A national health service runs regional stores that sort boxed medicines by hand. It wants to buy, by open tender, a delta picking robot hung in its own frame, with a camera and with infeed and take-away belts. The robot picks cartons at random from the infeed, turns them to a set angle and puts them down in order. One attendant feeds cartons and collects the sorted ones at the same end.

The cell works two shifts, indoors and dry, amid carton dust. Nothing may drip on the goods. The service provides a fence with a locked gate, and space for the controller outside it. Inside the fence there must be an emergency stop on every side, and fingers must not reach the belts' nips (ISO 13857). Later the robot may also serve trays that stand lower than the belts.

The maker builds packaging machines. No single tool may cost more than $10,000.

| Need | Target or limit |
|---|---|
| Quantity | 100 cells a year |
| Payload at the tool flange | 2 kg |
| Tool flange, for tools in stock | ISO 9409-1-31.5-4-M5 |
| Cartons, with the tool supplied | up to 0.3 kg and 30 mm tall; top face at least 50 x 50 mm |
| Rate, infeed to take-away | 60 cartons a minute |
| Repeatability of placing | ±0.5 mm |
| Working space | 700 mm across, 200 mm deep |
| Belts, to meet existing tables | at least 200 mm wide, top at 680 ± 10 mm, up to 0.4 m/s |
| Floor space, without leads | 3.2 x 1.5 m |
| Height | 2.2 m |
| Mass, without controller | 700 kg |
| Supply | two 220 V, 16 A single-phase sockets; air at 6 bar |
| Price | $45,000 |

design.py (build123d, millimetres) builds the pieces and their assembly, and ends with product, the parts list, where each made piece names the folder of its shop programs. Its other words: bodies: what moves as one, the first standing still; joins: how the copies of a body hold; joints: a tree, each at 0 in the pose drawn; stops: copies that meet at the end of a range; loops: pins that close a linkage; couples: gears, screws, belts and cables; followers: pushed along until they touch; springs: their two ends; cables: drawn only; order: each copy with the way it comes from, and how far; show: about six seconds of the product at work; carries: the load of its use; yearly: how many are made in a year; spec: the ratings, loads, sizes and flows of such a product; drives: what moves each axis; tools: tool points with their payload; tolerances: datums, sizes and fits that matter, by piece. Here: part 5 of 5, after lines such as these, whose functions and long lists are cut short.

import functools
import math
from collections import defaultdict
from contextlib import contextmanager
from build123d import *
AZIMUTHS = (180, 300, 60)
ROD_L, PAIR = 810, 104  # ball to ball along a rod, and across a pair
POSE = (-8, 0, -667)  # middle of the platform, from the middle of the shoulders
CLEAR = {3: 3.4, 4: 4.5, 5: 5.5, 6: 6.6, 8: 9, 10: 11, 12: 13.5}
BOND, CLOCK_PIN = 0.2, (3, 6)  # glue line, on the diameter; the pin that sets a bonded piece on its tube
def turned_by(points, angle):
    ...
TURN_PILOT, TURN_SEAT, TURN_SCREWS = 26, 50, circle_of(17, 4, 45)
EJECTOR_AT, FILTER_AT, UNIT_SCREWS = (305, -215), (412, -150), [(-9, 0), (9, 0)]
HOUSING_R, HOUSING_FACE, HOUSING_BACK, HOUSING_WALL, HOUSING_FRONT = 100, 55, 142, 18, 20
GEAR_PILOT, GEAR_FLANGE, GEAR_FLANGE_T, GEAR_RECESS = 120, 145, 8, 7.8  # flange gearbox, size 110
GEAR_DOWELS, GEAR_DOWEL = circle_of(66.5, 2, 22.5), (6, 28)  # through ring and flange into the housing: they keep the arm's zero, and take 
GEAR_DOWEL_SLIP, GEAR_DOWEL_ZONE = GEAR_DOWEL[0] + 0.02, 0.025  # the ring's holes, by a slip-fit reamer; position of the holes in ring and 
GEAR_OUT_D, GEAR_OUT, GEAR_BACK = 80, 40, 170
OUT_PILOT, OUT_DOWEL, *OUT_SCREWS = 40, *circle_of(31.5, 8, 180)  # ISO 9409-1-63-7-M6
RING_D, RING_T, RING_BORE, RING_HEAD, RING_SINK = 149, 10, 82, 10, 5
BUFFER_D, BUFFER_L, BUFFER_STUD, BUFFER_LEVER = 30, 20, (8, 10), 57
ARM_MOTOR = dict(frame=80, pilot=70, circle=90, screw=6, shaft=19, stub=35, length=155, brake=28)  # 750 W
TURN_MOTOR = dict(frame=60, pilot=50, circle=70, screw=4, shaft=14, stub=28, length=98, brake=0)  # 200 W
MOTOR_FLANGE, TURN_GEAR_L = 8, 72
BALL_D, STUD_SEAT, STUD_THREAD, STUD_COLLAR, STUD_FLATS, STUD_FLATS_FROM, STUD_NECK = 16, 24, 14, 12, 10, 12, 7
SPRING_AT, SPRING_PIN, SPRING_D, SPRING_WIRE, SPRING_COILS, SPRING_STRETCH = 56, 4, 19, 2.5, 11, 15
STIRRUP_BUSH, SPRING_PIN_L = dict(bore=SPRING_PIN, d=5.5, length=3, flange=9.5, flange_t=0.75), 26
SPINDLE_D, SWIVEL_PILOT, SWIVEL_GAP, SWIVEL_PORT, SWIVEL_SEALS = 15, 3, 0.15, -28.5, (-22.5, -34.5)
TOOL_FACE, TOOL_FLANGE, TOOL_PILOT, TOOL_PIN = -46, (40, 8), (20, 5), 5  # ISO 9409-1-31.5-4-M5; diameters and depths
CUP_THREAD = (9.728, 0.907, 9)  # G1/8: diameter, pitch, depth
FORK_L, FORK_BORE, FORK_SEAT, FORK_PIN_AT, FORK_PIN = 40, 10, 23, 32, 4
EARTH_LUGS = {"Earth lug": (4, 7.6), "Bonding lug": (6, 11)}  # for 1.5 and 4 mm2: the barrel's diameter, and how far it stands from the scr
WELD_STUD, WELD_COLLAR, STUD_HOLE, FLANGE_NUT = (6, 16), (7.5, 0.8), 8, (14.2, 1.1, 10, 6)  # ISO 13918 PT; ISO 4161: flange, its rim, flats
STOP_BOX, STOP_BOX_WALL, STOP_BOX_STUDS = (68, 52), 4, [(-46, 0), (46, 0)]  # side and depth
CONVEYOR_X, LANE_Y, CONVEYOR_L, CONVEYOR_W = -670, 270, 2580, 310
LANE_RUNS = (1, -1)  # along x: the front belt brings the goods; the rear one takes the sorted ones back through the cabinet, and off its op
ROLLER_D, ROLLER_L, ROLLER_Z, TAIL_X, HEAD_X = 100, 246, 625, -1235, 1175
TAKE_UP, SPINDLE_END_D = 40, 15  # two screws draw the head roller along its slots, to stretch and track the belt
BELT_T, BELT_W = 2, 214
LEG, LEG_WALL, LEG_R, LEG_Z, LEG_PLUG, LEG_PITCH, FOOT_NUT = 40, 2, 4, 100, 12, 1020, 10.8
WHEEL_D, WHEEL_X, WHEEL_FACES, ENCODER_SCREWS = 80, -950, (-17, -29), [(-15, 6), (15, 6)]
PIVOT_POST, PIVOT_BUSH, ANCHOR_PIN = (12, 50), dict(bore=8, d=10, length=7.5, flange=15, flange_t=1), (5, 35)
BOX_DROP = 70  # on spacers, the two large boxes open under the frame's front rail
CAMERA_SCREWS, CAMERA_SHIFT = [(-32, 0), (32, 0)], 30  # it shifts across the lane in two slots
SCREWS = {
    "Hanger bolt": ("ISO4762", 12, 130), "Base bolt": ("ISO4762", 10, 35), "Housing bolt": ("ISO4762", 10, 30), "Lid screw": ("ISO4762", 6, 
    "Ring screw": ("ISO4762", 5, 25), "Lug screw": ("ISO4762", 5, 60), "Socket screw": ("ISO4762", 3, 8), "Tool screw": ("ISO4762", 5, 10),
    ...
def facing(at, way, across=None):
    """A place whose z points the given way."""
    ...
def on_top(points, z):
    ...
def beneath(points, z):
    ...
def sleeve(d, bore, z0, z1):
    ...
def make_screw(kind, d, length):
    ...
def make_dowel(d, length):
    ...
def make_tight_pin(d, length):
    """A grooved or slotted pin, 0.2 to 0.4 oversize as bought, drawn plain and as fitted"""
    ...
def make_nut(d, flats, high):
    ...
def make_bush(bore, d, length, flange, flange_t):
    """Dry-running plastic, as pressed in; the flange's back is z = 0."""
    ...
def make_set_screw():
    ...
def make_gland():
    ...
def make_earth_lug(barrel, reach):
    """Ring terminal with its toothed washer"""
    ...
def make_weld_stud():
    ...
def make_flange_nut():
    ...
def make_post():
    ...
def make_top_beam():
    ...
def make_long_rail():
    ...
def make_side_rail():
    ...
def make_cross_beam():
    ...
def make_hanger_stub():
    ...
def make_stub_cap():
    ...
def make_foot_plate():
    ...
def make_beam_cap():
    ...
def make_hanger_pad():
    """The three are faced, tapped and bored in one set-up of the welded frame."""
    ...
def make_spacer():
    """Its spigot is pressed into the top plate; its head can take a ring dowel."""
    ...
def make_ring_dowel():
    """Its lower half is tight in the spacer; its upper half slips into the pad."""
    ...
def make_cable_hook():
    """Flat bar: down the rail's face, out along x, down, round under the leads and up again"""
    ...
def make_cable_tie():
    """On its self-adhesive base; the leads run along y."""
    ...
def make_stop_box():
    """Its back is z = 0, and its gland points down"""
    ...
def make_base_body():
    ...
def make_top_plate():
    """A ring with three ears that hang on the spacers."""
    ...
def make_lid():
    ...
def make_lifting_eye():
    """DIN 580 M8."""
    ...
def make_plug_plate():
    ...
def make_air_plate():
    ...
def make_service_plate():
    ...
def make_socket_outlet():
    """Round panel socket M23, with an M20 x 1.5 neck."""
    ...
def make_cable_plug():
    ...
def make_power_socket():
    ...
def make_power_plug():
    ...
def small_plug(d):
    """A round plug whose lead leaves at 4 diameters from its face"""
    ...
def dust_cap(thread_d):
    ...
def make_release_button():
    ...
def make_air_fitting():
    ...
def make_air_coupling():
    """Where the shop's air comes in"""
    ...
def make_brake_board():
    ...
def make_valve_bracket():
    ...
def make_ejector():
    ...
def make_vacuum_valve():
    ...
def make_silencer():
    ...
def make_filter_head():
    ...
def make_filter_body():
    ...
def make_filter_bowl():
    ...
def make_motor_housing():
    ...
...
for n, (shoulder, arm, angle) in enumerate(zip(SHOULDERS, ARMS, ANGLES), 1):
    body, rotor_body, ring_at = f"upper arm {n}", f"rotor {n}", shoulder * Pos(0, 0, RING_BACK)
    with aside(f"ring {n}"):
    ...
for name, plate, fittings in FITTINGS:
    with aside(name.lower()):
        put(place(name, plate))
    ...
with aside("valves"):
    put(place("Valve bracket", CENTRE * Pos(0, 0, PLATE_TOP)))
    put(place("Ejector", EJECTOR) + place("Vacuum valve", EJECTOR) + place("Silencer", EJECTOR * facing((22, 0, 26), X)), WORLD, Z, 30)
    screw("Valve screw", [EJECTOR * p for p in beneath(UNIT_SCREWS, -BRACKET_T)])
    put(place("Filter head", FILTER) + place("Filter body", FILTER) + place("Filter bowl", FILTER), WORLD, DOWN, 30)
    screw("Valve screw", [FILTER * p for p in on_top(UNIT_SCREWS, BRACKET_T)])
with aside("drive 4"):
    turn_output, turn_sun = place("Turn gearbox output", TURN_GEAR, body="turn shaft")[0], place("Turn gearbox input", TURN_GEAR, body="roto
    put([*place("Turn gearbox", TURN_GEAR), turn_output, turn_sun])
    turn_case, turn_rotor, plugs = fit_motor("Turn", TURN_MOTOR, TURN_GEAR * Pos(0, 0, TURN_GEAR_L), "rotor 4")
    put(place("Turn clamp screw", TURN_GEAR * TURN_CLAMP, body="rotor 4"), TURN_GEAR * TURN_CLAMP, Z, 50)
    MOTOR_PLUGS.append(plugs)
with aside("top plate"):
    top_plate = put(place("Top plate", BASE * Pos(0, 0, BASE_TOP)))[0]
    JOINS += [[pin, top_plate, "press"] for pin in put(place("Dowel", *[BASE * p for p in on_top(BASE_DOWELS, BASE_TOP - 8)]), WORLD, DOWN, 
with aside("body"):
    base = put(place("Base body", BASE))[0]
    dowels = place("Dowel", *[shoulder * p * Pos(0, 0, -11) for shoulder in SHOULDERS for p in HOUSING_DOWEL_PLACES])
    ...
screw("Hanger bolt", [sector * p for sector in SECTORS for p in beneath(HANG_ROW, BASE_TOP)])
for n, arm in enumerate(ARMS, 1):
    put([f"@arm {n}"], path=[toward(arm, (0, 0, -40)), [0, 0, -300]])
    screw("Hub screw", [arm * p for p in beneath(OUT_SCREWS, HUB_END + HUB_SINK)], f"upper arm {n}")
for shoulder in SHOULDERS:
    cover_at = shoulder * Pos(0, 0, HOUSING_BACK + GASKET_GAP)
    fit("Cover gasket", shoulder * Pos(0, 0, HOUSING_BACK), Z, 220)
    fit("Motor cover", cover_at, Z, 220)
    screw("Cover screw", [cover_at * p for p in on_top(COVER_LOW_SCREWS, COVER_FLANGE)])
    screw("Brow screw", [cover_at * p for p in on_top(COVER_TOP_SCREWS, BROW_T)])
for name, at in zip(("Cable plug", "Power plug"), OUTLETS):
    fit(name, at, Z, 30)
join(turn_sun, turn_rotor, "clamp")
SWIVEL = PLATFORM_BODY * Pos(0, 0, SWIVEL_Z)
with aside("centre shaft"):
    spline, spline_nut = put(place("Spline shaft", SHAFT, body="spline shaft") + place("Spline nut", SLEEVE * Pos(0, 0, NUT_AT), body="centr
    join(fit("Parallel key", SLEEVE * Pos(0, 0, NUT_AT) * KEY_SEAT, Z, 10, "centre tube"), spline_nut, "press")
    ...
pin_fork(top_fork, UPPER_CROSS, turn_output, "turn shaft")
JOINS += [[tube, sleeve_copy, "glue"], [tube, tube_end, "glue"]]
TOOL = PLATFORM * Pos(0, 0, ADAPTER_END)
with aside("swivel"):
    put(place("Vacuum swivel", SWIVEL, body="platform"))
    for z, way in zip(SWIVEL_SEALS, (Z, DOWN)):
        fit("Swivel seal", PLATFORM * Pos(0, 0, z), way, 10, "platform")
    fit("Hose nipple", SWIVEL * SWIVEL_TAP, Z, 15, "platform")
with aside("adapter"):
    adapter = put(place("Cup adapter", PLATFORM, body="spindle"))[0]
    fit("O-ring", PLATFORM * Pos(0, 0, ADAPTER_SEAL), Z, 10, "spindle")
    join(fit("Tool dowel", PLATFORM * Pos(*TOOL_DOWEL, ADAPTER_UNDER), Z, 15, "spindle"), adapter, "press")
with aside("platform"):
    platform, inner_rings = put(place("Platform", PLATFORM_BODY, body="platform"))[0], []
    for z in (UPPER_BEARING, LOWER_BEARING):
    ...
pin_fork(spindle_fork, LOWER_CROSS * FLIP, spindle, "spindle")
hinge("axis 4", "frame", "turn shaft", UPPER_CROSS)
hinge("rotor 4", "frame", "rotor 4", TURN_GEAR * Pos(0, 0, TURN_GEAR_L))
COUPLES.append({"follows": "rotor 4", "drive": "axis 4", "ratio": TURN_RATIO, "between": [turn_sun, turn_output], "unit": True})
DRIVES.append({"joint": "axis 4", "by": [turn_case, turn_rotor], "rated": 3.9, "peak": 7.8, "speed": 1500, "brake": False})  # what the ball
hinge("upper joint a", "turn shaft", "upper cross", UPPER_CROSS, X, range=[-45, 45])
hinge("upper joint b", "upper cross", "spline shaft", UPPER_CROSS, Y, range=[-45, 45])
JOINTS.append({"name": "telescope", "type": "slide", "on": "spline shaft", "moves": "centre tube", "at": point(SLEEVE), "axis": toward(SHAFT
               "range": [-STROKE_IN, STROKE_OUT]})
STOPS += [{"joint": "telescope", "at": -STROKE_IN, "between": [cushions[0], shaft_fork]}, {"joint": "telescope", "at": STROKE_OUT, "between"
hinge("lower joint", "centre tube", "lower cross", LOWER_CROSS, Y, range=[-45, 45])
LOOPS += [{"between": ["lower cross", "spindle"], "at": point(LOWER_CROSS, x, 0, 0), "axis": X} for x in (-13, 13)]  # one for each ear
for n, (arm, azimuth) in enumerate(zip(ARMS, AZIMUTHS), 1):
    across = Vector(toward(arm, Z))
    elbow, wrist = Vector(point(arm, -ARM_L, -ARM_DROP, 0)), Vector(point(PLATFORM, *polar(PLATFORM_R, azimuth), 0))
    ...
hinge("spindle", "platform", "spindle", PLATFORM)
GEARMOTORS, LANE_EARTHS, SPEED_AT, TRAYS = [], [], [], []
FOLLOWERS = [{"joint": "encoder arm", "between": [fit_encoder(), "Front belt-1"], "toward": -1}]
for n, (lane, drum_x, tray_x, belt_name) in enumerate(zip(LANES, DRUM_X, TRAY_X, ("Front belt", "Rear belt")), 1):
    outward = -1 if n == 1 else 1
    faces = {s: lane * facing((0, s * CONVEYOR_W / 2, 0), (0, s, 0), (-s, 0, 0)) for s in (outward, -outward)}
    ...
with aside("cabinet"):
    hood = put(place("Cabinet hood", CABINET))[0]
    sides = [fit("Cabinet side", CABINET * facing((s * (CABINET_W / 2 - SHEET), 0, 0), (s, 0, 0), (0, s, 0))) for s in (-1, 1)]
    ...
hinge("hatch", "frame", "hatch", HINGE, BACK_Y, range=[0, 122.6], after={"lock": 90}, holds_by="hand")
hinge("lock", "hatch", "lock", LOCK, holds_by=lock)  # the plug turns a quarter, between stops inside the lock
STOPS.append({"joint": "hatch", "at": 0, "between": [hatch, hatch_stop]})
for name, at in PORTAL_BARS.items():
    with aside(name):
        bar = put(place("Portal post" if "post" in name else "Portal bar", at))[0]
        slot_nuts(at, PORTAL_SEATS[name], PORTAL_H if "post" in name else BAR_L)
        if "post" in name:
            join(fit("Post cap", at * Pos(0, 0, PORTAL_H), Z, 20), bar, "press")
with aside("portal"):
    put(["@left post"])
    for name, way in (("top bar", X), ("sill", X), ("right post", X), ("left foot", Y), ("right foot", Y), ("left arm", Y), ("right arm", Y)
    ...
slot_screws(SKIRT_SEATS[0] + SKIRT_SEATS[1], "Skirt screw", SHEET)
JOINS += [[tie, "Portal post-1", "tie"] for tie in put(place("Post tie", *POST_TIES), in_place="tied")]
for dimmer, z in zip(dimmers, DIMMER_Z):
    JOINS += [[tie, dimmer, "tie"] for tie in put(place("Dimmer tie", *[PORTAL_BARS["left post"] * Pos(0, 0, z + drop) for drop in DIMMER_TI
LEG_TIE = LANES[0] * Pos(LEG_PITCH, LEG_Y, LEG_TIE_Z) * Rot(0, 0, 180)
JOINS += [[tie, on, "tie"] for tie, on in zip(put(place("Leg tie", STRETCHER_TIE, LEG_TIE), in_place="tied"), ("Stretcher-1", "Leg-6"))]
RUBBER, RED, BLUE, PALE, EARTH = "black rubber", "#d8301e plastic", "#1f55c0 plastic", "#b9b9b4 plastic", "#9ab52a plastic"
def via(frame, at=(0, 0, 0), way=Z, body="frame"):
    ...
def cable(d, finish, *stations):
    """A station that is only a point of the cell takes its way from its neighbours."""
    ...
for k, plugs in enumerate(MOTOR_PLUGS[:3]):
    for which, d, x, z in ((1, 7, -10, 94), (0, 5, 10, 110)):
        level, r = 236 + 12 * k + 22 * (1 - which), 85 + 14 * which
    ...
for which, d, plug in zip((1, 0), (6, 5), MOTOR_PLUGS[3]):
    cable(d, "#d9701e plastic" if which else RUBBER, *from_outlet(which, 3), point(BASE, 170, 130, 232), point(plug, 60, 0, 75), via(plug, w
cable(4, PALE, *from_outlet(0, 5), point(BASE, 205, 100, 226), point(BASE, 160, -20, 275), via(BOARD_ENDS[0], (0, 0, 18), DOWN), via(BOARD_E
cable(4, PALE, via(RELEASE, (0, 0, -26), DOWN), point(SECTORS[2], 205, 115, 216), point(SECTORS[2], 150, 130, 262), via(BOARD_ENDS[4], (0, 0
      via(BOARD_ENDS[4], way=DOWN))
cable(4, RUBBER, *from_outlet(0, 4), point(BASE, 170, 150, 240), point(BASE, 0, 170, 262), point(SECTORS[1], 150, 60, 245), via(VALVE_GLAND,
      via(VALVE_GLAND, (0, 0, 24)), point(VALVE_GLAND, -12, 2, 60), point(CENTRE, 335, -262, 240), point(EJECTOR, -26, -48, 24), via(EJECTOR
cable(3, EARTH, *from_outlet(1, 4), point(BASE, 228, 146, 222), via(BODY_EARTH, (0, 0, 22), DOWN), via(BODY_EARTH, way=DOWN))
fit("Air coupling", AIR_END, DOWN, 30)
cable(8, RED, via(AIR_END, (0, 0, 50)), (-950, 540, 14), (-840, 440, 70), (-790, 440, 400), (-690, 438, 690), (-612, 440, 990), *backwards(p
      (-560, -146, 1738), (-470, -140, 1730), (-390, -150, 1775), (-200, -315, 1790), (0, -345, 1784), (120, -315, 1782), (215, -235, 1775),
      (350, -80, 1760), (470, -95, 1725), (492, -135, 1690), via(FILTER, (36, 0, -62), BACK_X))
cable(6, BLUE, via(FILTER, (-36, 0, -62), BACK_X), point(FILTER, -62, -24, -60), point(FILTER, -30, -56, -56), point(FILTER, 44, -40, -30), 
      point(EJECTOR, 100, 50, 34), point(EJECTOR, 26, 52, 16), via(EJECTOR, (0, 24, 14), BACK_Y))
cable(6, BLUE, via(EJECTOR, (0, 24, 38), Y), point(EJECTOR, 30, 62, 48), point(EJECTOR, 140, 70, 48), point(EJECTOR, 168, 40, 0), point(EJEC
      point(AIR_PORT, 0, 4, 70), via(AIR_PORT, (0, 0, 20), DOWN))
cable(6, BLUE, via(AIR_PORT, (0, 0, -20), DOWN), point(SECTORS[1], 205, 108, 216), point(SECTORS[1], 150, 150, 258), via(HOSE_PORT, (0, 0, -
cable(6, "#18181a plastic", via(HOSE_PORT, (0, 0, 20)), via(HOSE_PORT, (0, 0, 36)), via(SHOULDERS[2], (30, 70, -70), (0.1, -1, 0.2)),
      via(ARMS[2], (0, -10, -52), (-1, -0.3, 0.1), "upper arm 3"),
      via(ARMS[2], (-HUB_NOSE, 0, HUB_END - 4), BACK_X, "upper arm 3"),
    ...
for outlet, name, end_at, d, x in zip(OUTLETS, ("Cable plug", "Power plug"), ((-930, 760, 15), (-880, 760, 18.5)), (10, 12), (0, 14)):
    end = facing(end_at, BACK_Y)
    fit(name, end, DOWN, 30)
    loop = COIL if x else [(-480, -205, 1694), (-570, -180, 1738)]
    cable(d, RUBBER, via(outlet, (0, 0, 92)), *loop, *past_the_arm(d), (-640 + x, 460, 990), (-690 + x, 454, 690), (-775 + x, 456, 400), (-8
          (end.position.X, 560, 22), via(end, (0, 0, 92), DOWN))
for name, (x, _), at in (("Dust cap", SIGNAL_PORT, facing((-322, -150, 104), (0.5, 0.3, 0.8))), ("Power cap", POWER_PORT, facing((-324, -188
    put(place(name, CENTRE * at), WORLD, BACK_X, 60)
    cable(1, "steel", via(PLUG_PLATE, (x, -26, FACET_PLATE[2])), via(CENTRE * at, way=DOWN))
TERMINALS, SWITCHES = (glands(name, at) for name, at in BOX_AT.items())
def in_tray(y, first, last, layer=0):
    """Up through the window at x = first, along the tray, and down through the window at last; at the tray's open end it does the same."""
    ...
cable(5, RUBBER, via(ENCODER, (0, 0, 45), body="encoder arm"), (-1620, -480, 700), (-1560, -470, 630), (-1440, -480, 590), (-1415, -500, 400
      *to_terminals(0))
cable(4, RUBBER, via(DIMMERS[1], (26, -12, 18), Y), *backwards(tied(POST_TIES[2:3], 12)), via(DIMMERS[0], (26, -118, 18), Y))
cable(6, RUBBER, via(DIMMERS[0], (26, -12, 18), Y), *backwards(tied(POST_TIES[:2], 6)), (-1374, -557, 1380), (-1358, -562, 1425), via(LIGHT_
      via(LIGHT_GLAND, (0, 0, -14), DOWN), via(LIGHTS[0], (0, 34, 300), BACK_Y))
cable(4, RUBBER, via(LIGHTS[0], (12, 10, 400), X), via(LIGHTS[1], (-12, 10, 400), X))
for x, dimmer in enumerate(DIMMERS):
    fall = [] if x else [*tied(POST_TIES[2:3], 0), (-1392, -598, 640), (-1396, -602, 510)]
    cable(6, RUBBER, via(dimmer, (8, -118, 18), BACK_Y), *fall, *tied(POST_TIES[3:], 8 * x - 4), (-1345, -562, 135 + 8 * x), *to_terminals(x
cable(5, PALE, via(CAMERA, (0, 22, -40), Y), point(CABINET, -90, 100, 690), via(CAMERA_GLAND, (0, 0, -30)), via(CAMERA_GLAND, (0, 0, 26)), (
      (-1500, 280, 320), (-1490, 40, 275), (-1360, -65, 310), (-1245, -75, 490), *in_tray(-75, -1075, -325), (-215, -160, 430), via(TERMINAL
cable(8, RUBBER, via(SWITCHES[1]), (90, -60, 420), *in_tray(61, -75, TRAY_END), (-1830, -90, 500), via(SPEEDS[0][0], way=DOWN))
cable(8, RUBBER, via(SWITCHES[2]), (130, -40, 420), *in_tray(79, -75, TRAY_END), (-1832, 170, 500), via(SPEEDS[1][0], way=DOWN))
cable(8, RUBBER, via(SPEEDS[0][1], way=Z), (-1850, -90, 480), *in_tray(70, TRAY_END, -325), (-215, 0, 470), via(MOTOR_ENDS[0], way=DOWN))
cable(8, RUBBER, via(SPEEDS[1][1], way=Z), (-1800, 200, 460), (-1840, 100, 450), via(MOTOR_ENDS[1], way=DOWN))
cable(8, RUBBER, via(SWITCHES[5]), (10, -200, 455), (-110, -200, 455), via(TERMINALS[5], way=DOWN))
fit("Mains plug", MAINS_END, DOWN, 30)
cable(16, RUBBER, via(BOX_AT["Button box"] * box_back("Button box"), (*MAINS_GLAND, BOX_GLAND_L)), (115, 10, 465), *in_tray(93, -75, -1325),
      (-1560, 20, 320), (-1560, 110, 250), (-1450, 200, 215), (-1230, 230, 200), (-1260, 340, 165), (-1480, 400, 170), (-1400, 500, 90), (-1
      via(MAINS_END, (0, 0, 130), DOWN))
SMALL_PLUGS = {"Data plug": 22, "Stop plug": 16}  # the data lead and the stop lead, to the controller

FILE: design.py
for (name, d), gland, window, y, end_x in zip(SMALL_PLUGS.items(), (TERMINALS[4], SWITCHES[4]), (-325, 175), (-66, -56), (-1020, -1060)):
    end = facing((end_x, 760, d / 2), BACK_Y)
    fit(name, end, DOWN, 30)
    cable(8, RUBBER, via(gland), (gland.position.X + 15, -130, 420), *in_tray(y, window, -575), (y - 720, y + 30, 420), (y - 745, y + 60, 120),
          via(WORLD, (y - 770, y + 200, 6), (-0.4, 1, 0)), (end_x + 40, 380, 6), (end_x, 560, 8), via(end, (0, 0, 4 * d), DOWN))
cable(4.5, EARTH, via(SWITCHES[0]), (50, -70, 420), *in_tray(54, -75, -575), (-620, -30, 500), via(LANE_EARTHS[0], way=DOWN))
cable(4.5, EARTH, via(SWITCHES[6]), (50, -70, 450), *in_tray(54, -75, -1325, 1), (-1450, 40, 505), via(LANE_EARTHS[1], way=DOWN))
cable(4.5, EARTH, via(SWITCHES[7]), (88, -222, 475), via(WORLD, (95, -280, 520), BACK_Y), via(FRAME_EARTH, way=DOWN))
cable(5, RUBBER, via(SWITCHES[3]), (215, -190, 370), (300, -112, 305), via(LEG_TIE, (0, -(LEG + TIE_ROOM) / 2, 0)), (352, -108, 470), (430, -150, 525), (620, -400, 530),
      via(WORLD, (740, -476, 660)), (760, -450, 780), via(WORLD, (785, -330, 814), Y), (822, -150, 775), via(STOP_ENDS[0], way=DOWN))
cable(5, RUBBER, via(SWITCHES[9]), (215, -130, 500), (210, 130, 535), (190, 400, 535), (110, 462, 565), via(WORLD, (-20, 476, 590), BACK_X), via(WORLD, (-460, 476, 590), BACK_X),
      (-540, 470, 610), (-590, 510, 616), (-640, 600, 626), (-720, 612, 710), via(WORLD, (-740, 604, 900)), via(STOP_ENDS[1], way=DOWN))
cable(5, RUBBER, via(SWITCHES[8]), (215, -150, 450), *in_tray(-62, 175, -1450, 1)[:-2], (-1465, -45, 665), (-1466, 20, 800), via(STOP_ENDS[2], way=DOWN))

PICK_Z, LIFT_Z = -700, -625
GATE = [(x, y, z, spin) for a, b in ((-330, 250), (250, -250)) for x, y, z, spin in
        ((a, -220, LIFT_Z, 0), (a, -220, PICK_Z, 0), (a, -220, LIFT_Z, 0), (b, 250, LIFT_Z, 180), (b, 250, PICK_Z, 180), (b, 250, LIFT_Z, 180))] + [(*POSE, 0)]


def joint_values(pose):
    """The shoulders for a pose of the platform; the springs keep the stirrups in line as a pair of rods shears."""
    values = {}
    for n, azimuth in enumerate(AZIMUTHS, 1):
        shear = math.degrees(math.asin(turned_by([pose[:2]], -azimuth)[0][1] / ROD_L))
        values |= {f"shoulder {n}": shoulder_angle(azimuth, pose), **{f"{end} stirrup {n}{side}": -shear for end in ("upper", "lower") for side in "ab"}}
    return values


SHOW = [{"move": {**{joint: round(value - joint_values(POSE)[joint], 1) for joint, value in joint_values(pose).items()}, "axis 4": spin,
                  **{f"belt {n}": 90 * step * run for n, run in enumerate(LANE_RUNS, 1)}, "measuring wheel": 90 * step * (ROLLER_D + BELT_T) / WHEEL_D},
         "seconds": 0.7 if step % 3 == 1 else 0.3} for step, (*pose, spin) in enumerate(GATE, 1)]

# What each piece is

YELLOW, GREY, BLACK = "#e6c619 paint", "#9a9aa3 paint", "#18181a paint"
ANODISED = BLACK  # anodised and dyed black, not painted
S235, A356, AL6061, AL6063 = "mild steel S235", "aluminium A356", "aluminium 6061-T6", "aluminium 6063-T6"
ARM_GEAR = "planetary gearbox 25:1, size 110, flange output, 1 arcmin, rim h7, with two dowel holes"
ARM_SERVO = "AC servo motor 220 V 750 W 2.4 Nm 3000 rpm, with 24 V brake and 23-bit multi-turn absolute encoder, battery-less"
TURN_GEARBOX = "planetary gearbox 7:1, size 40, crossed-roller output bearing, 4 kN static"
TURN_SERVO = "AC servo motor 220 V 200 W 0.64 Nm 3000 rpm, with 23-bit multi-turn absolute encoder, battery-less"
U_JOINT, BALL_SPLINE = "universal joint, bore 10, 45 degrees, preloaded", "ball spline 10 with nut and keyway"
EJECTOR_UNIT, FILTER_UNIT, CUP_UNIT = "vacuum ejector with solenoid valve 24 V 2 W and silencer", "air filter regulator G1/4, 10 bar", "suction cup 34 with holder G1/8"

SPINDLE_BEARINGS = "angular-contact ball bearing 7901, 12 x 24 x 6, sealed, matched for a light preload"
END_ROLLER, HEAD_ROLLER, SNUB_ROLLER = (f"{kind} x {ROLLER_L} with ball bearings" for kind in ("crowned conveyor roller 100", "crowned take-up roller 100", "snub roller 60"))
GEARMOTOR = "worm geared motor 220 V 120 W 15:1 with tacho and thermal cut-out, hollow shaft 20"


def made(name, material, finish, **more):
    return {name: {"folder": name.lower().replace(" ", "_"), "material": material, "finish": finish, **more}}


def bought(name, what, finish=None, grams=None, threads=(), **more):
    return {name: {"bought": what, **{k: v for k, v in dict(finish=finish, grams=grams, threads=list(threads)).items() if v}, **more}}


def motor_taps(motor, z):
    return [thread(motor["screw"], p, 14) for p in on_top(motor_screws(motor), z)]


PIECES = {
    **made("Post", S235, GREY),
    **made("Top beam", S235, GREY),
    **made("Long rail", S235, GREY),
    **made("Side rail", S235, GREY),
    **made("Cross beam", S235, GREY),
    **made("Hanger stub", S235, GREY),
    **made("Stub cap", S235, GREY),
    **made("Foot plate", S235, GREY),
    **made("Beam cap", S235, GREY),
    **made("Hanger pad", S235, GREY),
    **made("Cable hook", S235, GREY),
    **made("Spacer", "steel C45", "chrome"),
    **made("Base body", A356, YELLOW),
    **made("Top plate", S235, YELLOW),
    **made("Lid", A356, YELLOW),
    **made("Motor housing", A356, YELLOW),
    **made("Motor cover", A356, YELLOW),
    **made("Cover gasket", "rubber NBR", "black rubber"),
    **made("Seal ring", AL6061, ANODISED),
    **made("Centre flange", AL6061, ANODISED),
    **made("Plug plate", "stainless steel 304", "stainless steel"),
    **made("Air plate", "stainless steel 304", "stainless steel"),
    **made("Service plate", "stainless steel 304", "stainless steel"),
    **made("Valve bracket", S235, YELLOW),
    **made("Brake board", "FR4", "green plastic"),
    **made("Arm hub", AL6061, ANODISED),
    **made("Elbow crosspiece", AL6061, ANODISED, threads=[thread(8, p, STUD_TAP_DEPTH) for p in ELBOW_TAPS]),
    **made("Ball stud", "stainless steel 420", "blackened steel", threads=[thread(8, Pos(0, 0, STUD_SEAT + STUD_THREAD), STUD_THREAD - 2.5, True)]),
    **made("Rod socket", AL6061, ANODISED),
    **made("Socket liner", "acetal (POM)", "black plastic", set=True),
    **made("Spring stirrup", "stainless steel 304", "stainless steel"),
    **made("Rod spring", "spring steel", "blackened steel"),
    **made("Brace collar", AL6061, ANODISED),
    **made("Brace half", "acetal (POM)", "black plastic"),
    **made("Platform", AL6061, ANODISED, threads=[thread(8, p, STUD_TAP_DEPTH) for p in PLATFORM_TAPS]),
    **made("Spindle", "stainless steel 303", "blackened steel"),
    **made("Vacuum swivel", AL6061, ANODISED),
    **made("Cup adapter", AL6061, ANODISED),
    **made("Bearing spacer", "steel C45", "steel"),
    **made("Inner spacer", "steel C45", "steel"),
    **made("Spline sleeve", AL6061, ANODISED),
    **made("Guide piston", "acetal (POM)", "white plastic"),
    **made("Tube end", "steel C45", "blackened steel"),
    **bought("Arm gearbox", ARM_GEAR, "steel", 3900, motor_taps(ARM_MOTOR, GEAR_BACK)),
    **bought("Arm gearbox bearing", ARM_GEAR, "steel", 480),
    **bought("Arm gearbox input", ARM_GEAR, "steel", 260, [thread(5, ARM_CLAMP * Pos(0, 0, -6.75), 12)]),
    **bought("Arm gearbox output", ARM_GEAR, "steel", 2200, [thread(6, p, 13) for p in beneath(OUT_SCREWS, GEAR_OUT)]),
    **bought("Arm motor", ARM_SERVO, BLACK, 750),
    **bought("Arm motor stator", ARM_SERVO, "copper", 1050),
    **bought("Arm motor rotor", ARM_SERVO, "steel", 800),
    **bought("Arm motor bearing", ARM_SERVO, "steel", 80),
    **bought("Arm motor brake", ARM_SERVO, "blackened steel", 450),
    **bought("Arm motor encoder", ARM_SERVO, "green plastic", 60),
    **bought("Arm motor plug", ARM_SERVO, "grey plastic", 10),
    **bought("Turn gearbox", TURN_GEARBOX, "steel", 350, motor_taps(TURN_MOTOR, TURN_GEAR_L) + [thread(4, p, 10) for p in beneath(TURN_SCREWS, 0)]),
    **bought("Turn gearbox output", TURN_GEARBOX, "steel", 120),
    **bought("Turn gearbox input", TURN_GEARBOX, "steel", 70, [thread(4, TURN_CLAMP * Pos(0, 0, -4.75), 9)]),
    **bought("Turn motor", TURN_SERVO, BLACK, 270),
    **bought("Turn motor stator", TURN_SERVO, "copper", 300),
    **bought("Turn motor rotor", TURN_SERVO, "steel", 220),
    **bought("Turn motor bearing", TURN_SERVO, "steel", 50),
    **bought("Turn motor encoder", TURN_SERVO, "green plastic", 60),
    **bought("Turn motor plug", TURN_SERVO, "grey plastic", 10),
    **bought("Lip seal", "shaft seal DIN 3760 A 80 x 100 x 7", "black rubber", 35, material="rubber NBR"),
    **bought("Buffer", "polyurethane buffer 30 x 20, 60 Shore D, 2.6 kN/mm, with stud M8", "black rubber", 30, [thread(BUFFER_STUD[0], WORLD, BUFFER_STUD[1], True)],
             material="rubber"),
    **bought("Arm tube", "carbon-fibre tube 52 x 48, cut and drilled", "#1c1c1e plastic", 121, material="carbon fibre"),
    **bought("Forearm rod", "carbon-fibre tube 14 x 12, cut and drilled", "#1c1c1e plastic", 44, material="carbon fibre"),
    **bought("Clocking pin", "ISO2338 3x6", "blackened steel"),
    **bought("Stirrup bush", "flanged plain bush 4 x 5.5 x 3, dry-running plastic", "black plastic", 0.2),
    **bought("Centre tube", "carbon-fibre tube 20 x 17", "#1c1c1e plastic", 64, material="carbon fibre"),
    **bought("Joint fork", U_JOINT, "blackened steel", 40),
    **bought("Joint cross", U_JOINT, "steel", 18),
    **bought("Spline shaft", BALL_SPLINE, "chrome", 290, [thread(4, Pos(0, 0, SPLINE_END), 12)]),
    **bought("Spline nut", BALL_SPLINE, "steel", 55),
    **bought("Parallel key", "parallel key DIN 6885 A 3 x 3 x 16", "steel"),
    **bought("Circlip", "circlip DIN 472 21 x 1", "blackened steel", flexible=True, material="spring steel"),
    **bought("Sleeve cushion", "polyurethane buffer ring 21.5 x 11 x 8, 90 Shore A", "black rubber", 2.5, material="rubber"),
    **bought("Piston cushion", "polyurethane buffer ring 16 x 9.7 x 8, 90 Shore A", "black rubber", 1.2, material="rubber"),
    **bought("Piston washer", "large washer ISO 7093 for M4, 4.3 x 12 x 1", "zinc steel"),
    **bought("Spindle bearing outer", SPINDLE_BEARINGS, "steel", 8),
    **bought("Spindle bearing inner", SPINDLE_BEARINGS, "steel", 3),
    **bought("Shim", "spacer ring 12 x 15.5 x 3", "steel"),
    **bought("Lock nut", "ISO4035 M12x1"),
    **bought("O-ring", "ORING 17x1.5", material="rubber NBR"),
    **bought("Swivel seal", "ORING 15x1.5", material="rubber FKM"),
    **bought("Hose nipple", "hose nipple M5 for hose 6 x 4", "brass", 2, [thread(5, WORLD, 5, True)]),
    **bought("Cup holder", CUP_UNIT, "#8fb04a plastic", 20, [thread(CUP_THREAD[0], Pos(0, 0, 7), 7, True, CUP_THREAD[1])]),
    **bought("Suction cup", CUP_UNIT, "#2c4a55 plastic", 4, material="silicone"),
    **bought("Dowel", "ISO2338 8x20"),
    **bought("Hub dowel", "ISO2338 6x16"),
    **bought("Gear dowel", "ISO2338 6x28", "blackened steel"),
    **bought("Tool dowel", "ISO2338 5x10"),
    **bought("Ring dowel", "ring dowel 16 x 13 x 10, ground s6 and g6", "steel"),
    **bought("Spring pin", "centre-grooved pin ISO 8742, 4 x 26", "stainless steel"),
    **bought("Fork pin", "slotted spring pin ISO 8752, 4 x 18", "blackened steel"),
    **bought("Set screw", "ISO4026 M4x5"),
    **bought("Lifting eye", "eye bolt DIN 580 M8", "zinc steel", 60, [thread(8, WORLD, 13, True)]),
    **bought("Gland", "GLAND M12"),
    **bought("Socket outlet", "signal panel socket M23, 19 poles, 63 V 8 A, keyed", "chrome", 60,
             [thread(20, WORLD, 8, True, 1.5), thread(23, Pos(0, 0, 24), 14, True, 1)]),
    **bought("Cable plug", "signal cable plug M23, 19 poles, 63 V 8 A, keyed", "chrome", 130, [thread(23, Pos(0, 0, 12), 12, False, 1, Z)]),
    **bought("Socket nut", "gland nut M20 x 1.5", "chrome", None, [thread(20, Pos(0, 0, 4), 4, pitch=1.5)]),
    **bought("Power socket", "power panel socket MIL-DTL-5015 20-27, 14 poles, 500 V 13 A lasting, keyed, coupling 1 1/4-18 UNEF", "chrome", 55,
             [thread(31.75, Pos(0, 0, 22), 16, True, 1.411)]),
    **bought("Power plug", "power cable plug MIL-DTL-5015 20-27, 14 poles, 500 V 13 A lasting, keyed, coupling 1 1/4-18 UNEF", "chrome", 120, [thread(31.75, Pos(0, 0, 10), 12, False, 1.411, Z)]),
    **bought("Power cap", "dust cap for shell 20 on a cord", "#4a4a48 plastic", 12),
    **bought("Data plug", "data cable plug M16, 14 poles, shielded, 60 V 3 A, keyed", "chrome", 50),
    **bought("Stop plug", "cable plug M12, 8 poles, 30 V 2 A, keyed", "black plastic", 20),
    **bought("Cable tie", "cable tie 4.8 on a self-adhesive base 28 x 28", "black plastic", 4),
    **bought("Post tie", "cable tie 4.8 x 200", "white plastic", 1.5, flexible=True),
    **bought("Dimmer tie", "cable tie 4.8 x 300", "white plastic", 2, flexible=True),
    **bought("Leg tie", "cable tie 4.8 x 200, black", "black plastic", 1.5, flexible=True),
    **bought("Earth lug", "ring terminal M6 for 1.5 mm2, with toothed washer", "brass", 3),
    **bought("Bonding lug", "ring terminal M6 for 4 mm2, with toothed washer", "brass", 4),
    **bought("Weld stud", "weld stud ISO 13918 PT M6 x 16", "steel", None, [thread(WELD_STUD[0], Pos(0, 0, WELD_STUD[1]), WELD_STUD[1] - WELD_COLLAR[1], True)],
             material=S235),
    **bought("Flange nut", "flange nut ISO 4161 M6", "zinc steel", None, [thread(WELD_STUD[0], Pos(0, 0, FLANGE_NUT[3]), FLANGE_NUT[3])]),

    **bought("Stop box", "enclosure 68 x 68 x 52 for one emergency stop, with lugs and gland", "#e6c619 plastic", 110,
             [thread(22, Pos(0, 0, STOP_BOX[1]), STOP_BOX_WALL, pitch=1)]),
    **bought("Dust cap", "dust cap M23 on a cord", "#4a4a48 plastic", 8),
    **bought("Air fitting", "push-in bulkhead union M12 for tube 6 at both ends", "chrome", 25, [thread(12, WORLD, 8, True, 1.5)]),
    **bought("Air coupling", "quick coupling DN 7.2 for tube 8", "brass", 80),
    **bought("Release button", "push button M16, 24 V 3 A", "chrome", 15, [thread(16, WORLD, 8, True, 1)]),
    **bought("Ejector", EJECTOR_UNIT, "#1f8a5c plastic", 130, [thread(4, p, 10) for p in beneath(UNIT_SCREWS, 0)]),
    **bought("Vacuum valve", EJECTOR_UNIT, "black plastic", 60),
    **bought("Silencer", EJECTOR_UNIT, "black plastic", 90),
    **bought("Filter head", FILTER_UNIT, "black plastic", 50, [thread(4, p, 10) for p in on_top(UNIT_SCREWS, 0)] + [thread(24, Pos(0, 0, -45), 8, True, 1.5)]),
    **bought("Filter body", FILTER_UNIT, "aluminium", 150, [thread(24, Pos(0, 0, -45), 9, False, 1.5), thread(40, Pos(0, 0, -77), 8, True, 1.5)]),
    **bought("Filter bowl", FILTER_UNIT, "clear", 45, [thread(40, Pos(0, 0, -77), 8, False, 1.5)]),
    **made("Side profile", AL6063, "aluminium"),
    **made("Far side profile", AL6063, "aluminium"),
    **made("Head plate", S235, "zinc steel"),
    **made("Head cheek", S235, "zinc steel"),
    **made("Head cover", "steel DC01", "zinc steel"),
    **made("Nip pan", "galvanised steel DX51D", "zinc steel"),
    **made("Conveyor stay", S235, "zinc steel"),
    **made("Guide rail", AL6061, "aluminium"),
    **made("Rail bracket", S235, "zinc steel"),
    **made("Belt bed", "aluminium 5052-H32", "aluminium"),
    **made("End plate", S235, "zinc steel"),
    **made("Drive plate", S235, "zinc steel"),
    **made("Bearing plate", S235, "zinc steel"),
    **made("Drum guard", "steel DC01", GREY),
    **made("Tie rod", AL6061, "aluminium"),
    **made("Encoder bracket", S235, "zinc steel"),
    **made("Encoder arm", S235, "zinc steel"),
    **made("Wheel spring", "spring steel", "blackened steel"),
    **made("Leg", S235, GREY),
    **made("Leg bar", S235, GREY),
    **made("Stretcher", S235, GREY),
    **made("Leg plug", S235, GREY),
    **made("Leg top", S235, GREY),
    **made("Portal post", AL6063, "aluminium"),
    **made("Portal bar", AL6063, "aluminium"),
    **made("Cabinet hood", "steel DC01", YELLOW),
    **made("Cabinet side", "steel DC01", YELLOW),
    **made("Cabinet skirt", "steel DC01", YELLOW),
    **made("Hatch", "steel DC01", YELLOW),
    **made("Hatch stop", "steel DC01", YELLOW),
    **bought("Slot nut", "slot nut M6 for slot 8", "zinc steel", None, [thread(6, Pos(0, 0, -0.3), 6.7)]),
    **bought("Corner bracket", "corner bracket 40 x 40 for slot 8", "aluminium", 55),
    **bought("Side cap", "profile end cap 30 x 125", "black plastic", 14),
    **bought("Post cap", "profile end cap 40 x 40", "grey plastic", 7),
    **bought("Levelling foot", "levelling foot M12 x 95, base 58", "zinc steel", 300, [thread(12, Pos(0, 0, 125), 95, True)]),
    **bought("End roller", END_ROLLER, "zinc steel", 2400),
    **bought("End spindle", END_ROLLER, "steel", 560, [thread(8, p, 18) for p in spindle_ends(BETWEEN_SIDES)]),
    **bought("Head roller", HEAD_ROLLER, "zinc steel", 2400),
    **bought("Head spindle", HEAD_ROLLER, "steel", 660, [thread(8, p, SPINDLE_END_D) for p in TENSION_TAPS]),
    **bought("Snub roller", SNUB_ROLLER, "zinc steel", 1300),
    **bought("Snub spindle", SNUB_ROLLER, "steel", 650, [thread(8, p, 18) for p in spindle_ends(CONVEYOR_W)]),
    **bought("Drive drum", f"crowned conveyor drive drum 100 x {ROLLER_L}, lagged, keyed shaft 20", "zinc steel", 3600),
    **bought("Cable tray", "wall cable tray 75 x 40 with windows, cut to 1750", "zinc steel", 2100),
    **bought("Rail cap", "push-on end cap for bar 30 x 15", "black plastic", 1),
    **bought("Box spacer", "spacer sleeve 20 x 6.6 x 70", "aluminium", 53),
    **bought("Pivot post", "round spacer bolt 12 x 50, M6 at both ends", "zinc steel", None, [thread(6, p, PIVOT_TAP_DEPTH) for p in PIVOT_ENDS]),
    **bought("Pivot screw", "shoulder screw ISO 7379, 8 x 8, M6", "blackened steel", None, [thread(6, WORLD, 11, True)]),
    **bought("Pivot bush", "flanged plain bush 8 x 10 x 7.5, dry-running plastic", "black plastic", 0.5),
    **bought("Anchor pin", "grooved pin with neck DIN 1469, 5 x 35", "zinc steel"),
    **bought("Flange bearing", "flange bearing unit UCF204", "zinc steel", 520),
    **bought("Bearing insert", "flange bearing unit UCF204", "steel", 110),
    **bought("Belt gearmotor", GEARMOTOR, BLACK, 5200),
    **bought("Gearmotor output", GEARMOTOR, "steel", 550),
    **bought("Front belt", "conveyor belt 214 x 2, PU on polyester, spliced endless", "#b4b6b2 plastic", 2900, material="rubber"),
    **bought("Rear belt", "conveyor belt 214 x 2, PU on polyester, spliced endless, rear lane", "#b4b6b2 plastic", 2900, material="rubber"),
    **bought("Belt encoder", "incremental encoder 24 V, 360 lines", "black plastic", 150, [thread(4, p, 9) for p in beneath(ENCODER_SCREWS, 0)]),
    **bought("Encoder shaft", "incremental encoder 24 V, 360 lines", "steel", 45),
    **bought("Measuring wheel", "measuring wheel 80 with soft tyre, bore 8", "aluminium", 110, [thread(4, WHEEL_TAP, 5)]),
    **bought("Terminal box", "steel terminal box 305 x 175 x 120 with glands and fused power supply 220 V to 24 V 3 A", GREY, 2500,
             [thread(4, p, 4) for p in on_top(LID_CORNERS, 0)]),
    **bought("Terminal lid", "lid for terminal box 305 x 175", GREY, 800),
    **bought("Button box", "steel switch box 240 x 180 x 140 with glands, earth rail, 6 A breaker, 30 mA RCD and two contactors", GREY, 3200,
             [thread(22, p, 5, pitch=1) for p in on_top(BUTTONS + [HANDLE], 1)]),
    **bought("Start button", "push button 22, green, 240 V 6 A", "#1d7a4a plastic", 35, [thread(22, WORLD, 8, True, 1)]),
    **bought("Stop button", "emergency stop button 22, two channels, 240 V 6 A", "#c0281e plastic", 45, [thread(22, WORLD, 8, True, 1)]),
    **bought("Legend holder", "legend holder for push button 22", "black plastic", 2),
    **bought("Box handle", "flush handle for switch box", "#33383d plastic", 40, [thread(22, WORLD, 10, True, 1)]),
    **bought("Speed controller", "speed controller for one motor with tacho, 220 V 120 W", "#77777a paint", 800, [thread(22, p, 4, pitch=1) for p in on_top([DIAL], 0)]),
    **bought("Speed dial", "speed dial with switch, 22 mount", "black plastic", 50, [thread(22, WORLD, 10, True, 1)]),
    **bought("Hinge fixed leaf", "weld-on hinge 200", YELLOW, material="steel"),
    **bought("Hinge moving leaf", "weld-on hinge 200", YELLOW, material="steel"),
    **bought("Lock body", "cam lock 16", "blackened steel", 20, [thread(16, WORLD, 16, True, 1)]),
    **bought("Lock plug", "cam lock 16", "blackened steel", 12, [thread(4, Pos(0, 0, -18), 9, way=Z)]),
    **bought("Lock ring", "nut M16 x 1", "zinc steel", None, [thread(16, Pos(0, 0, 4), 4, pitch=1)]),
    **bought("Lock tongue", "cranked tongue for cam lock", "zinc steel"),
    **bought("Foot nut", "ISO4032 M12"),
    **bought("Bearing nut", "ISO4032 M10"),
    **bought("Mains plug", "mains plug IEC 60309, 250 V 16 A, with earth", "#1f55c0 plastic", 120),
    **bought("Gland nut", "gland nut M12 x 1.5", "black plastic", None, [thread(12, Pos(0, 0, 4), 4, pitch=1.5)]),
    **bought("Bar light", "LED bar light 24 V 18 W", "aluminium", 1100, [thread(6, p, 10) for p in LIGHT_TAPS]),
    **bought("Dimmer", "LED dimmer 24 V 2 A", "black plastic", 220),
    **bought("Camera", "industrial camera 24 V 3 W, sensor 2/3 inch, with 16 mm lens and mount", BLACK, 300, [thread(6, p, 10) for p in on_top(CAMERA_SCREWS, 0)]),
    **{name: {"bought": f"{kind} M{d}x{length}", "finish": "blackened steel" if kind == "ISO4762" else "zinc steel"} for name, (kind, d, length) in SCREWS.items()},
    **bought("Tension screw", "socket cap screw M8 x 160, fully threaded, with locking patch", "blackened steel", None, [thread(8, WORLD, SCREWS["Tension screw"][2], True)]),
}

# Both of a ring's dowels take a crash, so both stand in round holes, which are reamed in one set-up and held to their places
TOLERANCES = {name: {"features": [{"at": [x, y, z], "size": "H7", "position": GEAR_DOWEL_ZONE} for x, y in GEAR_DOWELS]}
              for name, z in (("Motor housing", HOUSING_FACE + (GEAR_RECESS + HOUSING_FRONT) / 2), ("Seal ring", -RING_T / 2))}


def copies(name, piece):
    return [at * piece for at in AT[name]]


if __name__ == "__main__":
    assembly = Compound(children=[
        *copies("Foot plate", make_foot_plate()),  # Foot plate
        *copies("Post", make_post()),  # Post
        *copies("Long rail", make_long_rail()),  # Long rail
        *copies("Top beam", make_top_beam()),  # Top beam
        *copies("Side rail", make_side_rail()),  # Side rail
        *copies("Cross beam", make_cross_beam()),  # Cross beam
        *copies("Hanger stub", make_hanger_stub()),  # Hanger stub
        *copies("Stub cap", make_stub_cap()),  # Stub cap
        *copies("Beam cap", make_beam_cap()),  # Beam cap
        *copies("Hanger pad", make_hanger_pad()),  # Hanger pad
        *copies("Cable hook", make_cable_hook()),  # Cable hook
        *copies("Cable tie", make_cable_tie()),  # Cable tie
        *copies("Weld stud", make_weld_stud()),  # Weld stud
        *copies("Flange nut", make_flange_nut()),  # Flange nut
        *copies("Stop box", make_stop_box()),  # Stop box
        *copies("Earth lug", make_earth_lug(*EARTH_LUGS["Earth lug"])),  # Earth lug
        *copies("Bonding lug", make_earth_lug(*EARTH_LUGS["Bonding lug"])),  # Bonding lug
        *copies("Earth screw", make_screw(*SCREWS["Earth screw"])),  # Earth screw
        *copies("Seal ring", make_seal_ring()),  # Seal ring
        *copies("Lip seal", make_lip_seal()),  # Lip seal
        *copies("Arm hub", make_arm_hub()),  # Arm hub
        *copies("Hub dowel", make_dowel(6, 16)),  # Hub dowel
        *copies("Arm tube", make_arm_tube()),  # Arm tube
        *copies("Elbow crosspiece", make_elbow_crosspiece()),  # Elbow crosspiece
        *copies("Clocking pin", make_dowel(*CLOCK_PIN)),  # Clocking pin
        *copies("Ball stud", make_ball_stud()),  # Ball stud
        *copies("Motor housing", make_motor_housing()),  # Motor housing
        *copies("Dowel", make_dowel(8, 20)),  # Dowel
        *copies("Gear dowel", make_dowel(*GEAR_DOWEL)),  # Gear dowel
        *copies("Arm gearbox output", make_arm_gearbox_output()),  # Arm gearbox output
        *copies("Arm gearbox input", make_arm_gearbox_input()),  # Arm gearbox input
        *copies("Arm gearbox", make_arm_gearbox()),  # Arm gearbox
        *copies("Arm gearbox bearing", make_arm_gearbox_bearing()),  # Arm gearbox bearing
        *copies("Ring screw", make_screw(*SCREWS["Ring screw"])),  # Ring screw
        *copies("Lug screw", make_screw(*SCREWS["Lug screw"])),  # Lug screw
        *copies("Buffer", make_buffer()),  # Buffer
        *copies("Arm motor", motor_case(ARM_MOTOR)),  # Arm motor
        *copies("Arm motor rotor", motor_rotor(ARM_MOTOR)),  # Arm motor rotor
        *copies("Arm motor stator", motor_stator(ARM_MOTOR)),  # Arm motor stator
        *copies("Arm motor bearing", motor_bearing(ARM_MOTOR)),  # Arm motor bearing
        *copies("Arm motor encoder", motor_encoder(ARM_MOTOR)),  # Arm motor encoder
        *copies("Arm motor brake", make_arm_brake()),  # Arm motor brake
        *copies("Arm motor plug", make_plug()),  # Arm motor plug
        *copies("Arm motor screw", make_screw(*SCREWS["Arm motor screw"])),  # Arm motor screw
        *copies("Arm clamp screw", make_screw(*SCREWS["Arm clamp screw"])),  # Arm clamp screw
        *copies("Hub screw", make_screw(*SCREWS["Hub screw"])),  # Hub screw
        *copies("Plug plate", make_plug_plate()),  # Plug plate
        *copies("Socket outlet", make_socket_outlet()),  # Socket outlet
        *copies("Socket nut", make_nut(20, 24, 4)),  # Socket nut
        *copies("Power socket", make_power_socket()),  # Power socket
        *copies("Socket screw", make_screw(*SCREWS["Socket screw"])),  # Socket screw
        *copies("Air plate", make_air_plate()),  # Air plate
        *copies("Air fitting", make_air_fitting()),  # Air fitting
        *copies("Gland nut", make_nut(12, 17, 4)),  # Gland nut
        *copies("Gland", make_gland()),  # Gland
        *copies("Service plate", make_service_plate()),  # Service plate
        *copies("Release button", make_release_button()),  # Release button
        *copies("Lock ring", make_nut(16, 20, 4)),  # Lock ring
        *copies("Valve bracket", make_valve_bracket()),  # Valve bracket
        *copies("Ejector", make_ejector()),  # Ejector
        *copies("Vacuum valve", make_vacuum_valve()),  # Vacuum valve
        *copies("Silencer", make_silencer()),  # Silencer
        *copies("Valve screw", make_screw(*SCREWS["Valve screw"])),  # Valve screw
        *copies("Filter head", make_filter_head()),  # Filter head
        *copies("Filter body", make_filter_body()),  # Filter body
        *copies("Filter bowl", make_filter_bowl()),  # Filter bowl
        *copies("Turn gearbox output", make_turn_gearbox_output()),  # Turn gearbox output
        *copies("Turn gearbox input", make_turn_gearbox_input()),  # Turn gearbox input
        *copies("Turn gearbox", make_turn_gearbox()),  # Turn gearbox
        *copies("Turn motor", motor_case(TURN_MOTOR)),  # Turn motor
        *copies("Turn motor rotor", motor_rotor(TURN_MOTOR)),  # Turn motor rotor
        *copies("Turn motor stator", motor_stator(TURN_MOTOR)),  # Turn motor stator
        *copies("Turn motor bearing", motor_bearing(TURN_MOTOR)),  # Turn motor bearing
        *copies("Turn motor encoder", motor_encoder(TURN_MOTOR)),  # Turn motor encoder
        *copies("Turn motor plug", make_plug()),  # Turn motor plug
        *copies("Turn motor screw", make_screw(*SCREWS["Turn motor screw"])),  # Turn motor screw
        *copies("Turn clamp screw", make_screw(*SCREWS["Turn clamp screw"])),  # Turn clamp screw
        *copies("Base body", make_base_body()),  # Base body
        *copies("Housing bolt", make_screw(*SCREWS["Housing bolt"])),  # Housing bolt
        *copies("Centre flange", make_centre_flange()),  # Centre flange
        *copies("Flange screw", make_screw(*SCREWS["Flange screw"])),  # Flange screw
        *copies("Brake board", make_brake_board()),  # Brake board
        *copies("Board screw", make_screw(*SCREWS["Board screw"])),  # Board screw
        *copies("Plate screw", make_screw(*SCREWS["Plate screw"])),  # Plate screw
        *copies("Top plate", make_top_plate()),  # Top plate
        *copies("Base bolt", make_screw(*SCREWS["Base bolt"])),  # Base bolt
        *copies("Lid", make_lid()),  # Lid
        *copies("Lid screw", make_screw(*SCREWS["Lid screw"])),  # Lid screw
        *copies("Lifting eye", make_lifting_eye()),  # Lifting eye
        *copies("Cover gasket", make_cover_gasket()),  # Cover gasket
        *copies("Motor cover", make_motor_cover()),  # Motor cover
        *copies("Cover screw", make_screw(*SCREWS["Cover screw"])),  # Cover screw
        *copies("Brow screw", make_screw(*SCREWS["Brow screw"])),  # Brow screw
        *copies("Spacer", make_spacer()),  # Spacer
        *copies("Ring dowel", make_ring_dowel()),  # Ring dowel
        *copies("Hanger bolt", make_screw(*SCREWS["Hanger bolt"])),  # Hanger bolt
        *copies("Cable plug", make_cable_plug()),  # Cable plug
        *copies("Power plug", make_power_plug()),  # Power plug
        *copies("Spline sleeve", make_spline_sleeve()),  # Spline sleeve
        *copies("Spline shaft", make_spline_shaft()),  # Spline shaft
        *copies("Spline nut", make_spline_nut()),  # Spline nut
        *copies("Parallel key", make_parallel_key()),  # Parallel key
        *copies("Circlip", make_circlip()),  # Circlip
        *copies("Sleeve cushion", make_sleeve_cushion()),  # Sleeve cushion
        *copies("Piston cushion", make_piston_cushion()),  # Piston cushion
        *copies("Set screw", make_set_screw()),  # Set screw
        *copies("Guide piston", make_guide_piston()),  # Guide piston
        *copies("Piston washer", sleeve(*PISTON_WASHER)),  # Piston washer
        *copies("Piston screw", make_screw(*SCREWS["Piston screw"])),  # Piston screw
        *copies("Centre tube", make_centre_tube()),  # Centre tube
        *copies("Tube end", make_tube_end()),  # Tube end
        *copies("Joint fork", make_joint_fork()),  # Joint fork
        *copies("Joint cross", make_joint_cross()),  # Joint cross
        *copies("Fork pin", make_tight_pin(FORK_PIN, 18)),  # Fork pin
        *copies("Spindle", make_spindle()),  # Spindle
        *copies("O-ring", o_ring(GROOVE_D, TOOL_PILOT[0])),  # O-ring
        *copies("Platform", make_platform()),  # Platform
        *copies("Spindle bearing outer", sleeve(24, 15.9, 0, 6)),  # Spindle bearing outer
        *copies("Spindle bearing inner", sleeve(15.8, 12, 0, 6)),  # Spindle bearing inner
        *copies("Bearing spacer", make_bearing_spacer()),  # Bearing spacer
        *copies("Inner spacer", make_inner_spacer()),  # Inner spacer
        *copies("Shim", sleeve(15.5, 12.1, 0, 3)),  # Shim
        *copies("Lock nut", make_nut(12, 18, 6)),  # Lock nut
        *copies("Vacuum swivel", make_vacuum_swivel()),  # Vacuum swivel
        *copies("Swivel seal", o_ring(SPINDLE_D, GROOVE_D)),  # Swivel seal
        *copies("Swivel screw", make_screw(*SCREWS["Swivel screw"])),  # Swivel screw
        *copies("Hose nipple", make_hose_nipple()),  # Hose nipple
        *copies("Cup adapter", make_cup_adapter()),  # Cup adapter
        *copies("Tool dowel", make_dowel(TOOL_PIN, 10)),  # Tool dowel
        *copies("Tool screw", make_screw(*SCREWS["Tool screw"])),  # Tool screw
        *copies("Cup holder", make_cup_holder()),  # Cup holder
        *copies("Suction cup", make_suction_cup()),  # Suction cup
        *copies("Forearm rod", make_forearm_rod()),  # Forearm rod
        *copies("Brace collar", make_brace_collar()),  # Brace collar
        *copies("Rod socket", make_rod_socket()),  # Rod socket
        *copies("Socket liner", make_socket_liner()),  # Socket liner
        *copies("Spring stirrup", make_spring_stirrup()),  # Spring stirrup
        *copies("Stirrup bush", make_bush(**STIRRUP_BUSH)),  # Stirrup bush
        *copies("Spring pin", make_tight_pin(SPRING_PIN, SPRING_PIN_L)),  # Spring pin
        *copies("Rod spring", make_rod_spring()),  # Rod spring
        *copies("Brace half", make_brace_half()),  # Brace half
        *copies("Brace screw", make_screw(*SCREWS["Brace screw"])),  # Brace screw
        *copies("Side profile", make_side_profile()),  # Side profile
        *copies("Far side profile", make_far_side_profile()),  # Far side profile
        *copies("Slot nut", make_slot_nut()),  # Slot nut
        *copies("Side cap", make_side_cap()),  # Side cap
        *copies("Leg bar", make_leg_bar()),  # Leg bar
        *copies("Leg", make_leg()),  # Leg
        *copies("Leg top", make_leg_top()),  # Leg top
        *copies("Leg plug", make_leg_plug()),  # Leg plug
        *copies("Stretcher", make_stretcher()),  # Stretcher
        *copies("Foot nut", make_nut(12, 18, FOOT_NUT)),  # Foot nut
        *copies("Levelling foot", make_levelling_foot()),  # Levelling foot
        *copies("End roller", make_end_roller()),  # End roller
        *copies("End spindle", make_end_spindle()),  # End spindle
        *copies("Head roller", make_end_roller()),  # Head roller
        *copies("Head spindle", make_head_spindle()),  # Head spindle
        *copies("Head plate", make_head_plate()),  # Head plate
        *copies("Head cheek", make_head_cheek()),  # Head cheek
        *copies("Head cover", make_head_cover()),  # Head cover
        *copies("Belt bed", make_belt_bed()),  # Belt bed
        *copies("Bed screw", make_screw(*SCREWS["Bed screw"])),  # Bed screw
        *copies("End plate", make_end_plate()),  # End plate
        *copies("Slot screw", make_screw(*SCREWS["Slot screw"])),  # Slot screw
        *copies("Spindle bolt", make_screw(*SCREWS["Spindle bolt"])),  # Spindle bolt
        *copies("Snub roller", make_snub_roller()),  # Snub roller
        *copies("Snub spindle", make_snub_spindle()),  # Snub spindle
        *copies("Drive drum", make_drive_drum()),  # Drive drum
        *copies("Front belt", make_front_belt()),  # Front belt
        *copies("Tie rod", make_tie_rod()),  # Tie rod
        *copies("Bearing plate", make_bearing_plate()),  # Bearing plate
        *copies("Tie bolt", make_screw(*SCREWS["Tie bolt"])),  # Tie bolt
        *copies("Drive plate", make_drive_plate()),  # Drive plate
        *copies("Tension screw", make_screw(*SCREWS["Tension screw"])),  # Tension screw
        *copies("Bearing insert", make_bearing_insert()),  # Bearing insert
        *copies("Flange bearing", make_flange_bearing()),  # Flange bearing
        *copies("Bearing bolt", make_screw(*SCREWS["Bearing bolt"])),  # Bearing bolt
        *copies("Bearing nut", make_nut(10, 16, 8.4)),  # Bearing nut
        *copies("Belt gearmotor", make_belt_gearmotor()),  # Belt gearmotor
        *copies("Gearmotor output", make_gearmotor_output()),  # Gearmotor output
        *copies("Gearhead bolt", make_screw(*SCREWS["Gearhead bolt"])),  # Gearhead bolt
        *copies("Drum guard", make_drum_guard()),  # Drum guard
        *copies("Guard screw", make_screw(*SCREWS["Guard screw"])),  # Guard screw
        *copies("Nip pan", make_nip_pan()),  # Nip pan
        *copies("Conveyor stay", make_conveyor_stay()),  # Conveyor stay
        *copies("Cable tray", make_cable_tray()),  # Cable tray
        *copies("Guide rail", make_guide_rail()),  # Guide rail
        *copies("Rail bracket", make_rail_bracket()),  # Rail bracket
        *copies("Rail cap", make_rail_cap()),  # Rail cap
        *copies("Speed controller", make_speed_controller()),  # Speed controller
        *copies("Terminal box", make_terminal_box()),  # Terminal box
        *copies("Button box", make_button_box()),  # Button box
        *copies("Box spacer", sleeve(20, CLEAR[6], 0, BOX_DROP)),  # Box spacer
        *copies("Box bolt", make_screw(*SCREWS["Box bolt"])),  # Box bolt
        *copies("Terminal lid", make_terminal_lid()),  # Terminal lid
        *copies("Box screw", make_screw(*SCREWS["Box screw"])),  # Box screw
        *copies("Legend holder", make_legend_holder()),  # Legend holder
        *copies("Start button", make_start_button()),  # Start button
        *copies("Stop button", make_stop_button()),  # Stop button
        *copies("Box handle", make_box_handle()),  # Box handle
        *copies("Speed dial", make_speed_dial()),  # Speed dial
        *copies("Encoder bracket", make_encoder_bracket()),  # Encoder bracket
        *copies("Encoder arm", make_encoder_arm()),  # Encoder arm
        *copies("Pivot post", make_pivot_post()),  # Pivot post
        *copies("Pivot bush", make_bush(**PIVOT_BUSH)),  # Pivot bush
        *copies("Pivot screw", make_pivot_screw()),  # Pivot screw
        *copies("Anchor pin", make_anchor_pin()),  # Anchor pin
        *copies("Wheel spring", make_wheel_spring()),  # Wheel spring
        *copies("Encoder shaft", make_encoder_shaft()),  # Encoder shaft
        *copies("Belt encoder", make_belt_encoder()),  # Belt encoder
        *copies("Encoder screw", make_screw(*SCREWS["Encoder screw"])),  # Encoder screw

        *copies("Measuring wheel", make_measuring_wheel()),  # Measuring wheel
        *copies("Rear belt", make_rear_belt()),  # Rear belt
        *copies("Cabinet hood", make_cabinet_hood()),  # Cabinet hood
        *copies("Cabinet side", make_cabinet_side()),  # Cabinet side
        *copies("Cabinet skirt", make_cabinet_skirt()),  # Cabinet skirt
        *copies("Skirt screw", make_screw(*SCREWS["Skirt screw"])),  # Skirt screw
        *copies("Hatch stop", make_hatch_stop()),  # Hatch stop
        *copies("Hinge fixed leaf", make_hinge_fixed_leaf()),  # Hinge fixed leaf
        *copies("Hinge moving leaf", make_hinge_moving_leaf()),  # Hinge moving leaf
        *copies("Hatch", make_hatch()),  # Hatch
        *copies("Lock body", make_lock_body()),  # Lock body
        *copies("Lock plug", make_lock_plug()),  # Lock plug
        *copies("Lock tongue", make_lock_tongue()),  # Lock tongue
        *copies("Tongue screw", make_screw(*SCREWS["Tongue screw"])),  # Tongue screw
        *copies("Camera", make_camera()),  # Camera
        *copies("Cabinet screw", make_screw(*SCREWS["Cabinet screw"])),  # Cabinet screw
        *copies("Bar light", make_bar_light()),  # Bar light
        *copies("Portal post", make_portal_post()),  # Portal post
        *copies("Post cap", make_post_cap()),  # Post cap
        *copies("Portal bar", make_portal_bar()),  # Portal bar
        *copies("Corner bracket", make_corner_bracket()),  # Corner bracket
        *copies("Dimmer", make_dimmer()),  # Dimmer
        *copies("Post tie", make_post_tie()),  # Post tie
        *copies("Dimmer tie", make_dimmer_tie()),  # Dimmer tie
        *copies("Leg tie", make_post_tie()),  # Leg tie
        *copies("Air coupling", make_air_coupling()),  # Air coupling
        *copies("Dust cap", dust_cap(23)),  # Dust cap
        *copies("Power cap", dust_cap(31.75)),  # Power cap
        *copies("Data plug", small_plug(SMALL_PLUGS["Data plug"])),  # Data plug
        *copies("Stop plug", small_plug(SMALL_PLUGS["Stop plug"])),  # Stop plug
        *copies("Mains plug", make_mains_plug()),  # Mains plug
    ])

product = {
    "name": "Four-axis delta sorting robot in its frame, with conveyors and vision cabinet",
    "yearly": 100,
    "pieces": PIECES,
    "bodies": BODIES,
    "joins": JOINS,
    "joints": JOINTS,
    "loops": LOOPS,
    "couples": COUPLES,
    "drives": DRIVES,
    "stops": STOPS,
    "springs": SPRINGS,
    "followers": FOLLOWERS,
    "tolerances": TOLERANCES,
    "tools": [{"on": "Spindle-1", "at": point(PLATFORM, 0, 0, TOOL_FACE), "payload_kg": 2}],  # the robot's rating, at its flange, for whatever tool the goods need
    "cables": CABLES,
    "order": ORDER,
    "show": SHOW,
    "carries": [{"on": ["Suction cup-1"], "newtons": 20}],  # at 0.8 bar of vacuum this cup holds 60 N: 2 kg at rest, 0.4 kg at 3 g with a factor of two
    "spec": {
        "grams": 610000,
        "volts": 220,
        "mates": [["Spindle-1", "PCD 31.5"], ["Cup adapter-1", "G1/8"]],
        "flows": [{"of": "air", "bar": 0.8, "in": point(TOOL, 0, 0, -30), "out": point(SWIVEL * SWIVEL_TAP, 0, 0, 10), "bore": 2}],  # the 0.8 bar are vacuum
    },
}
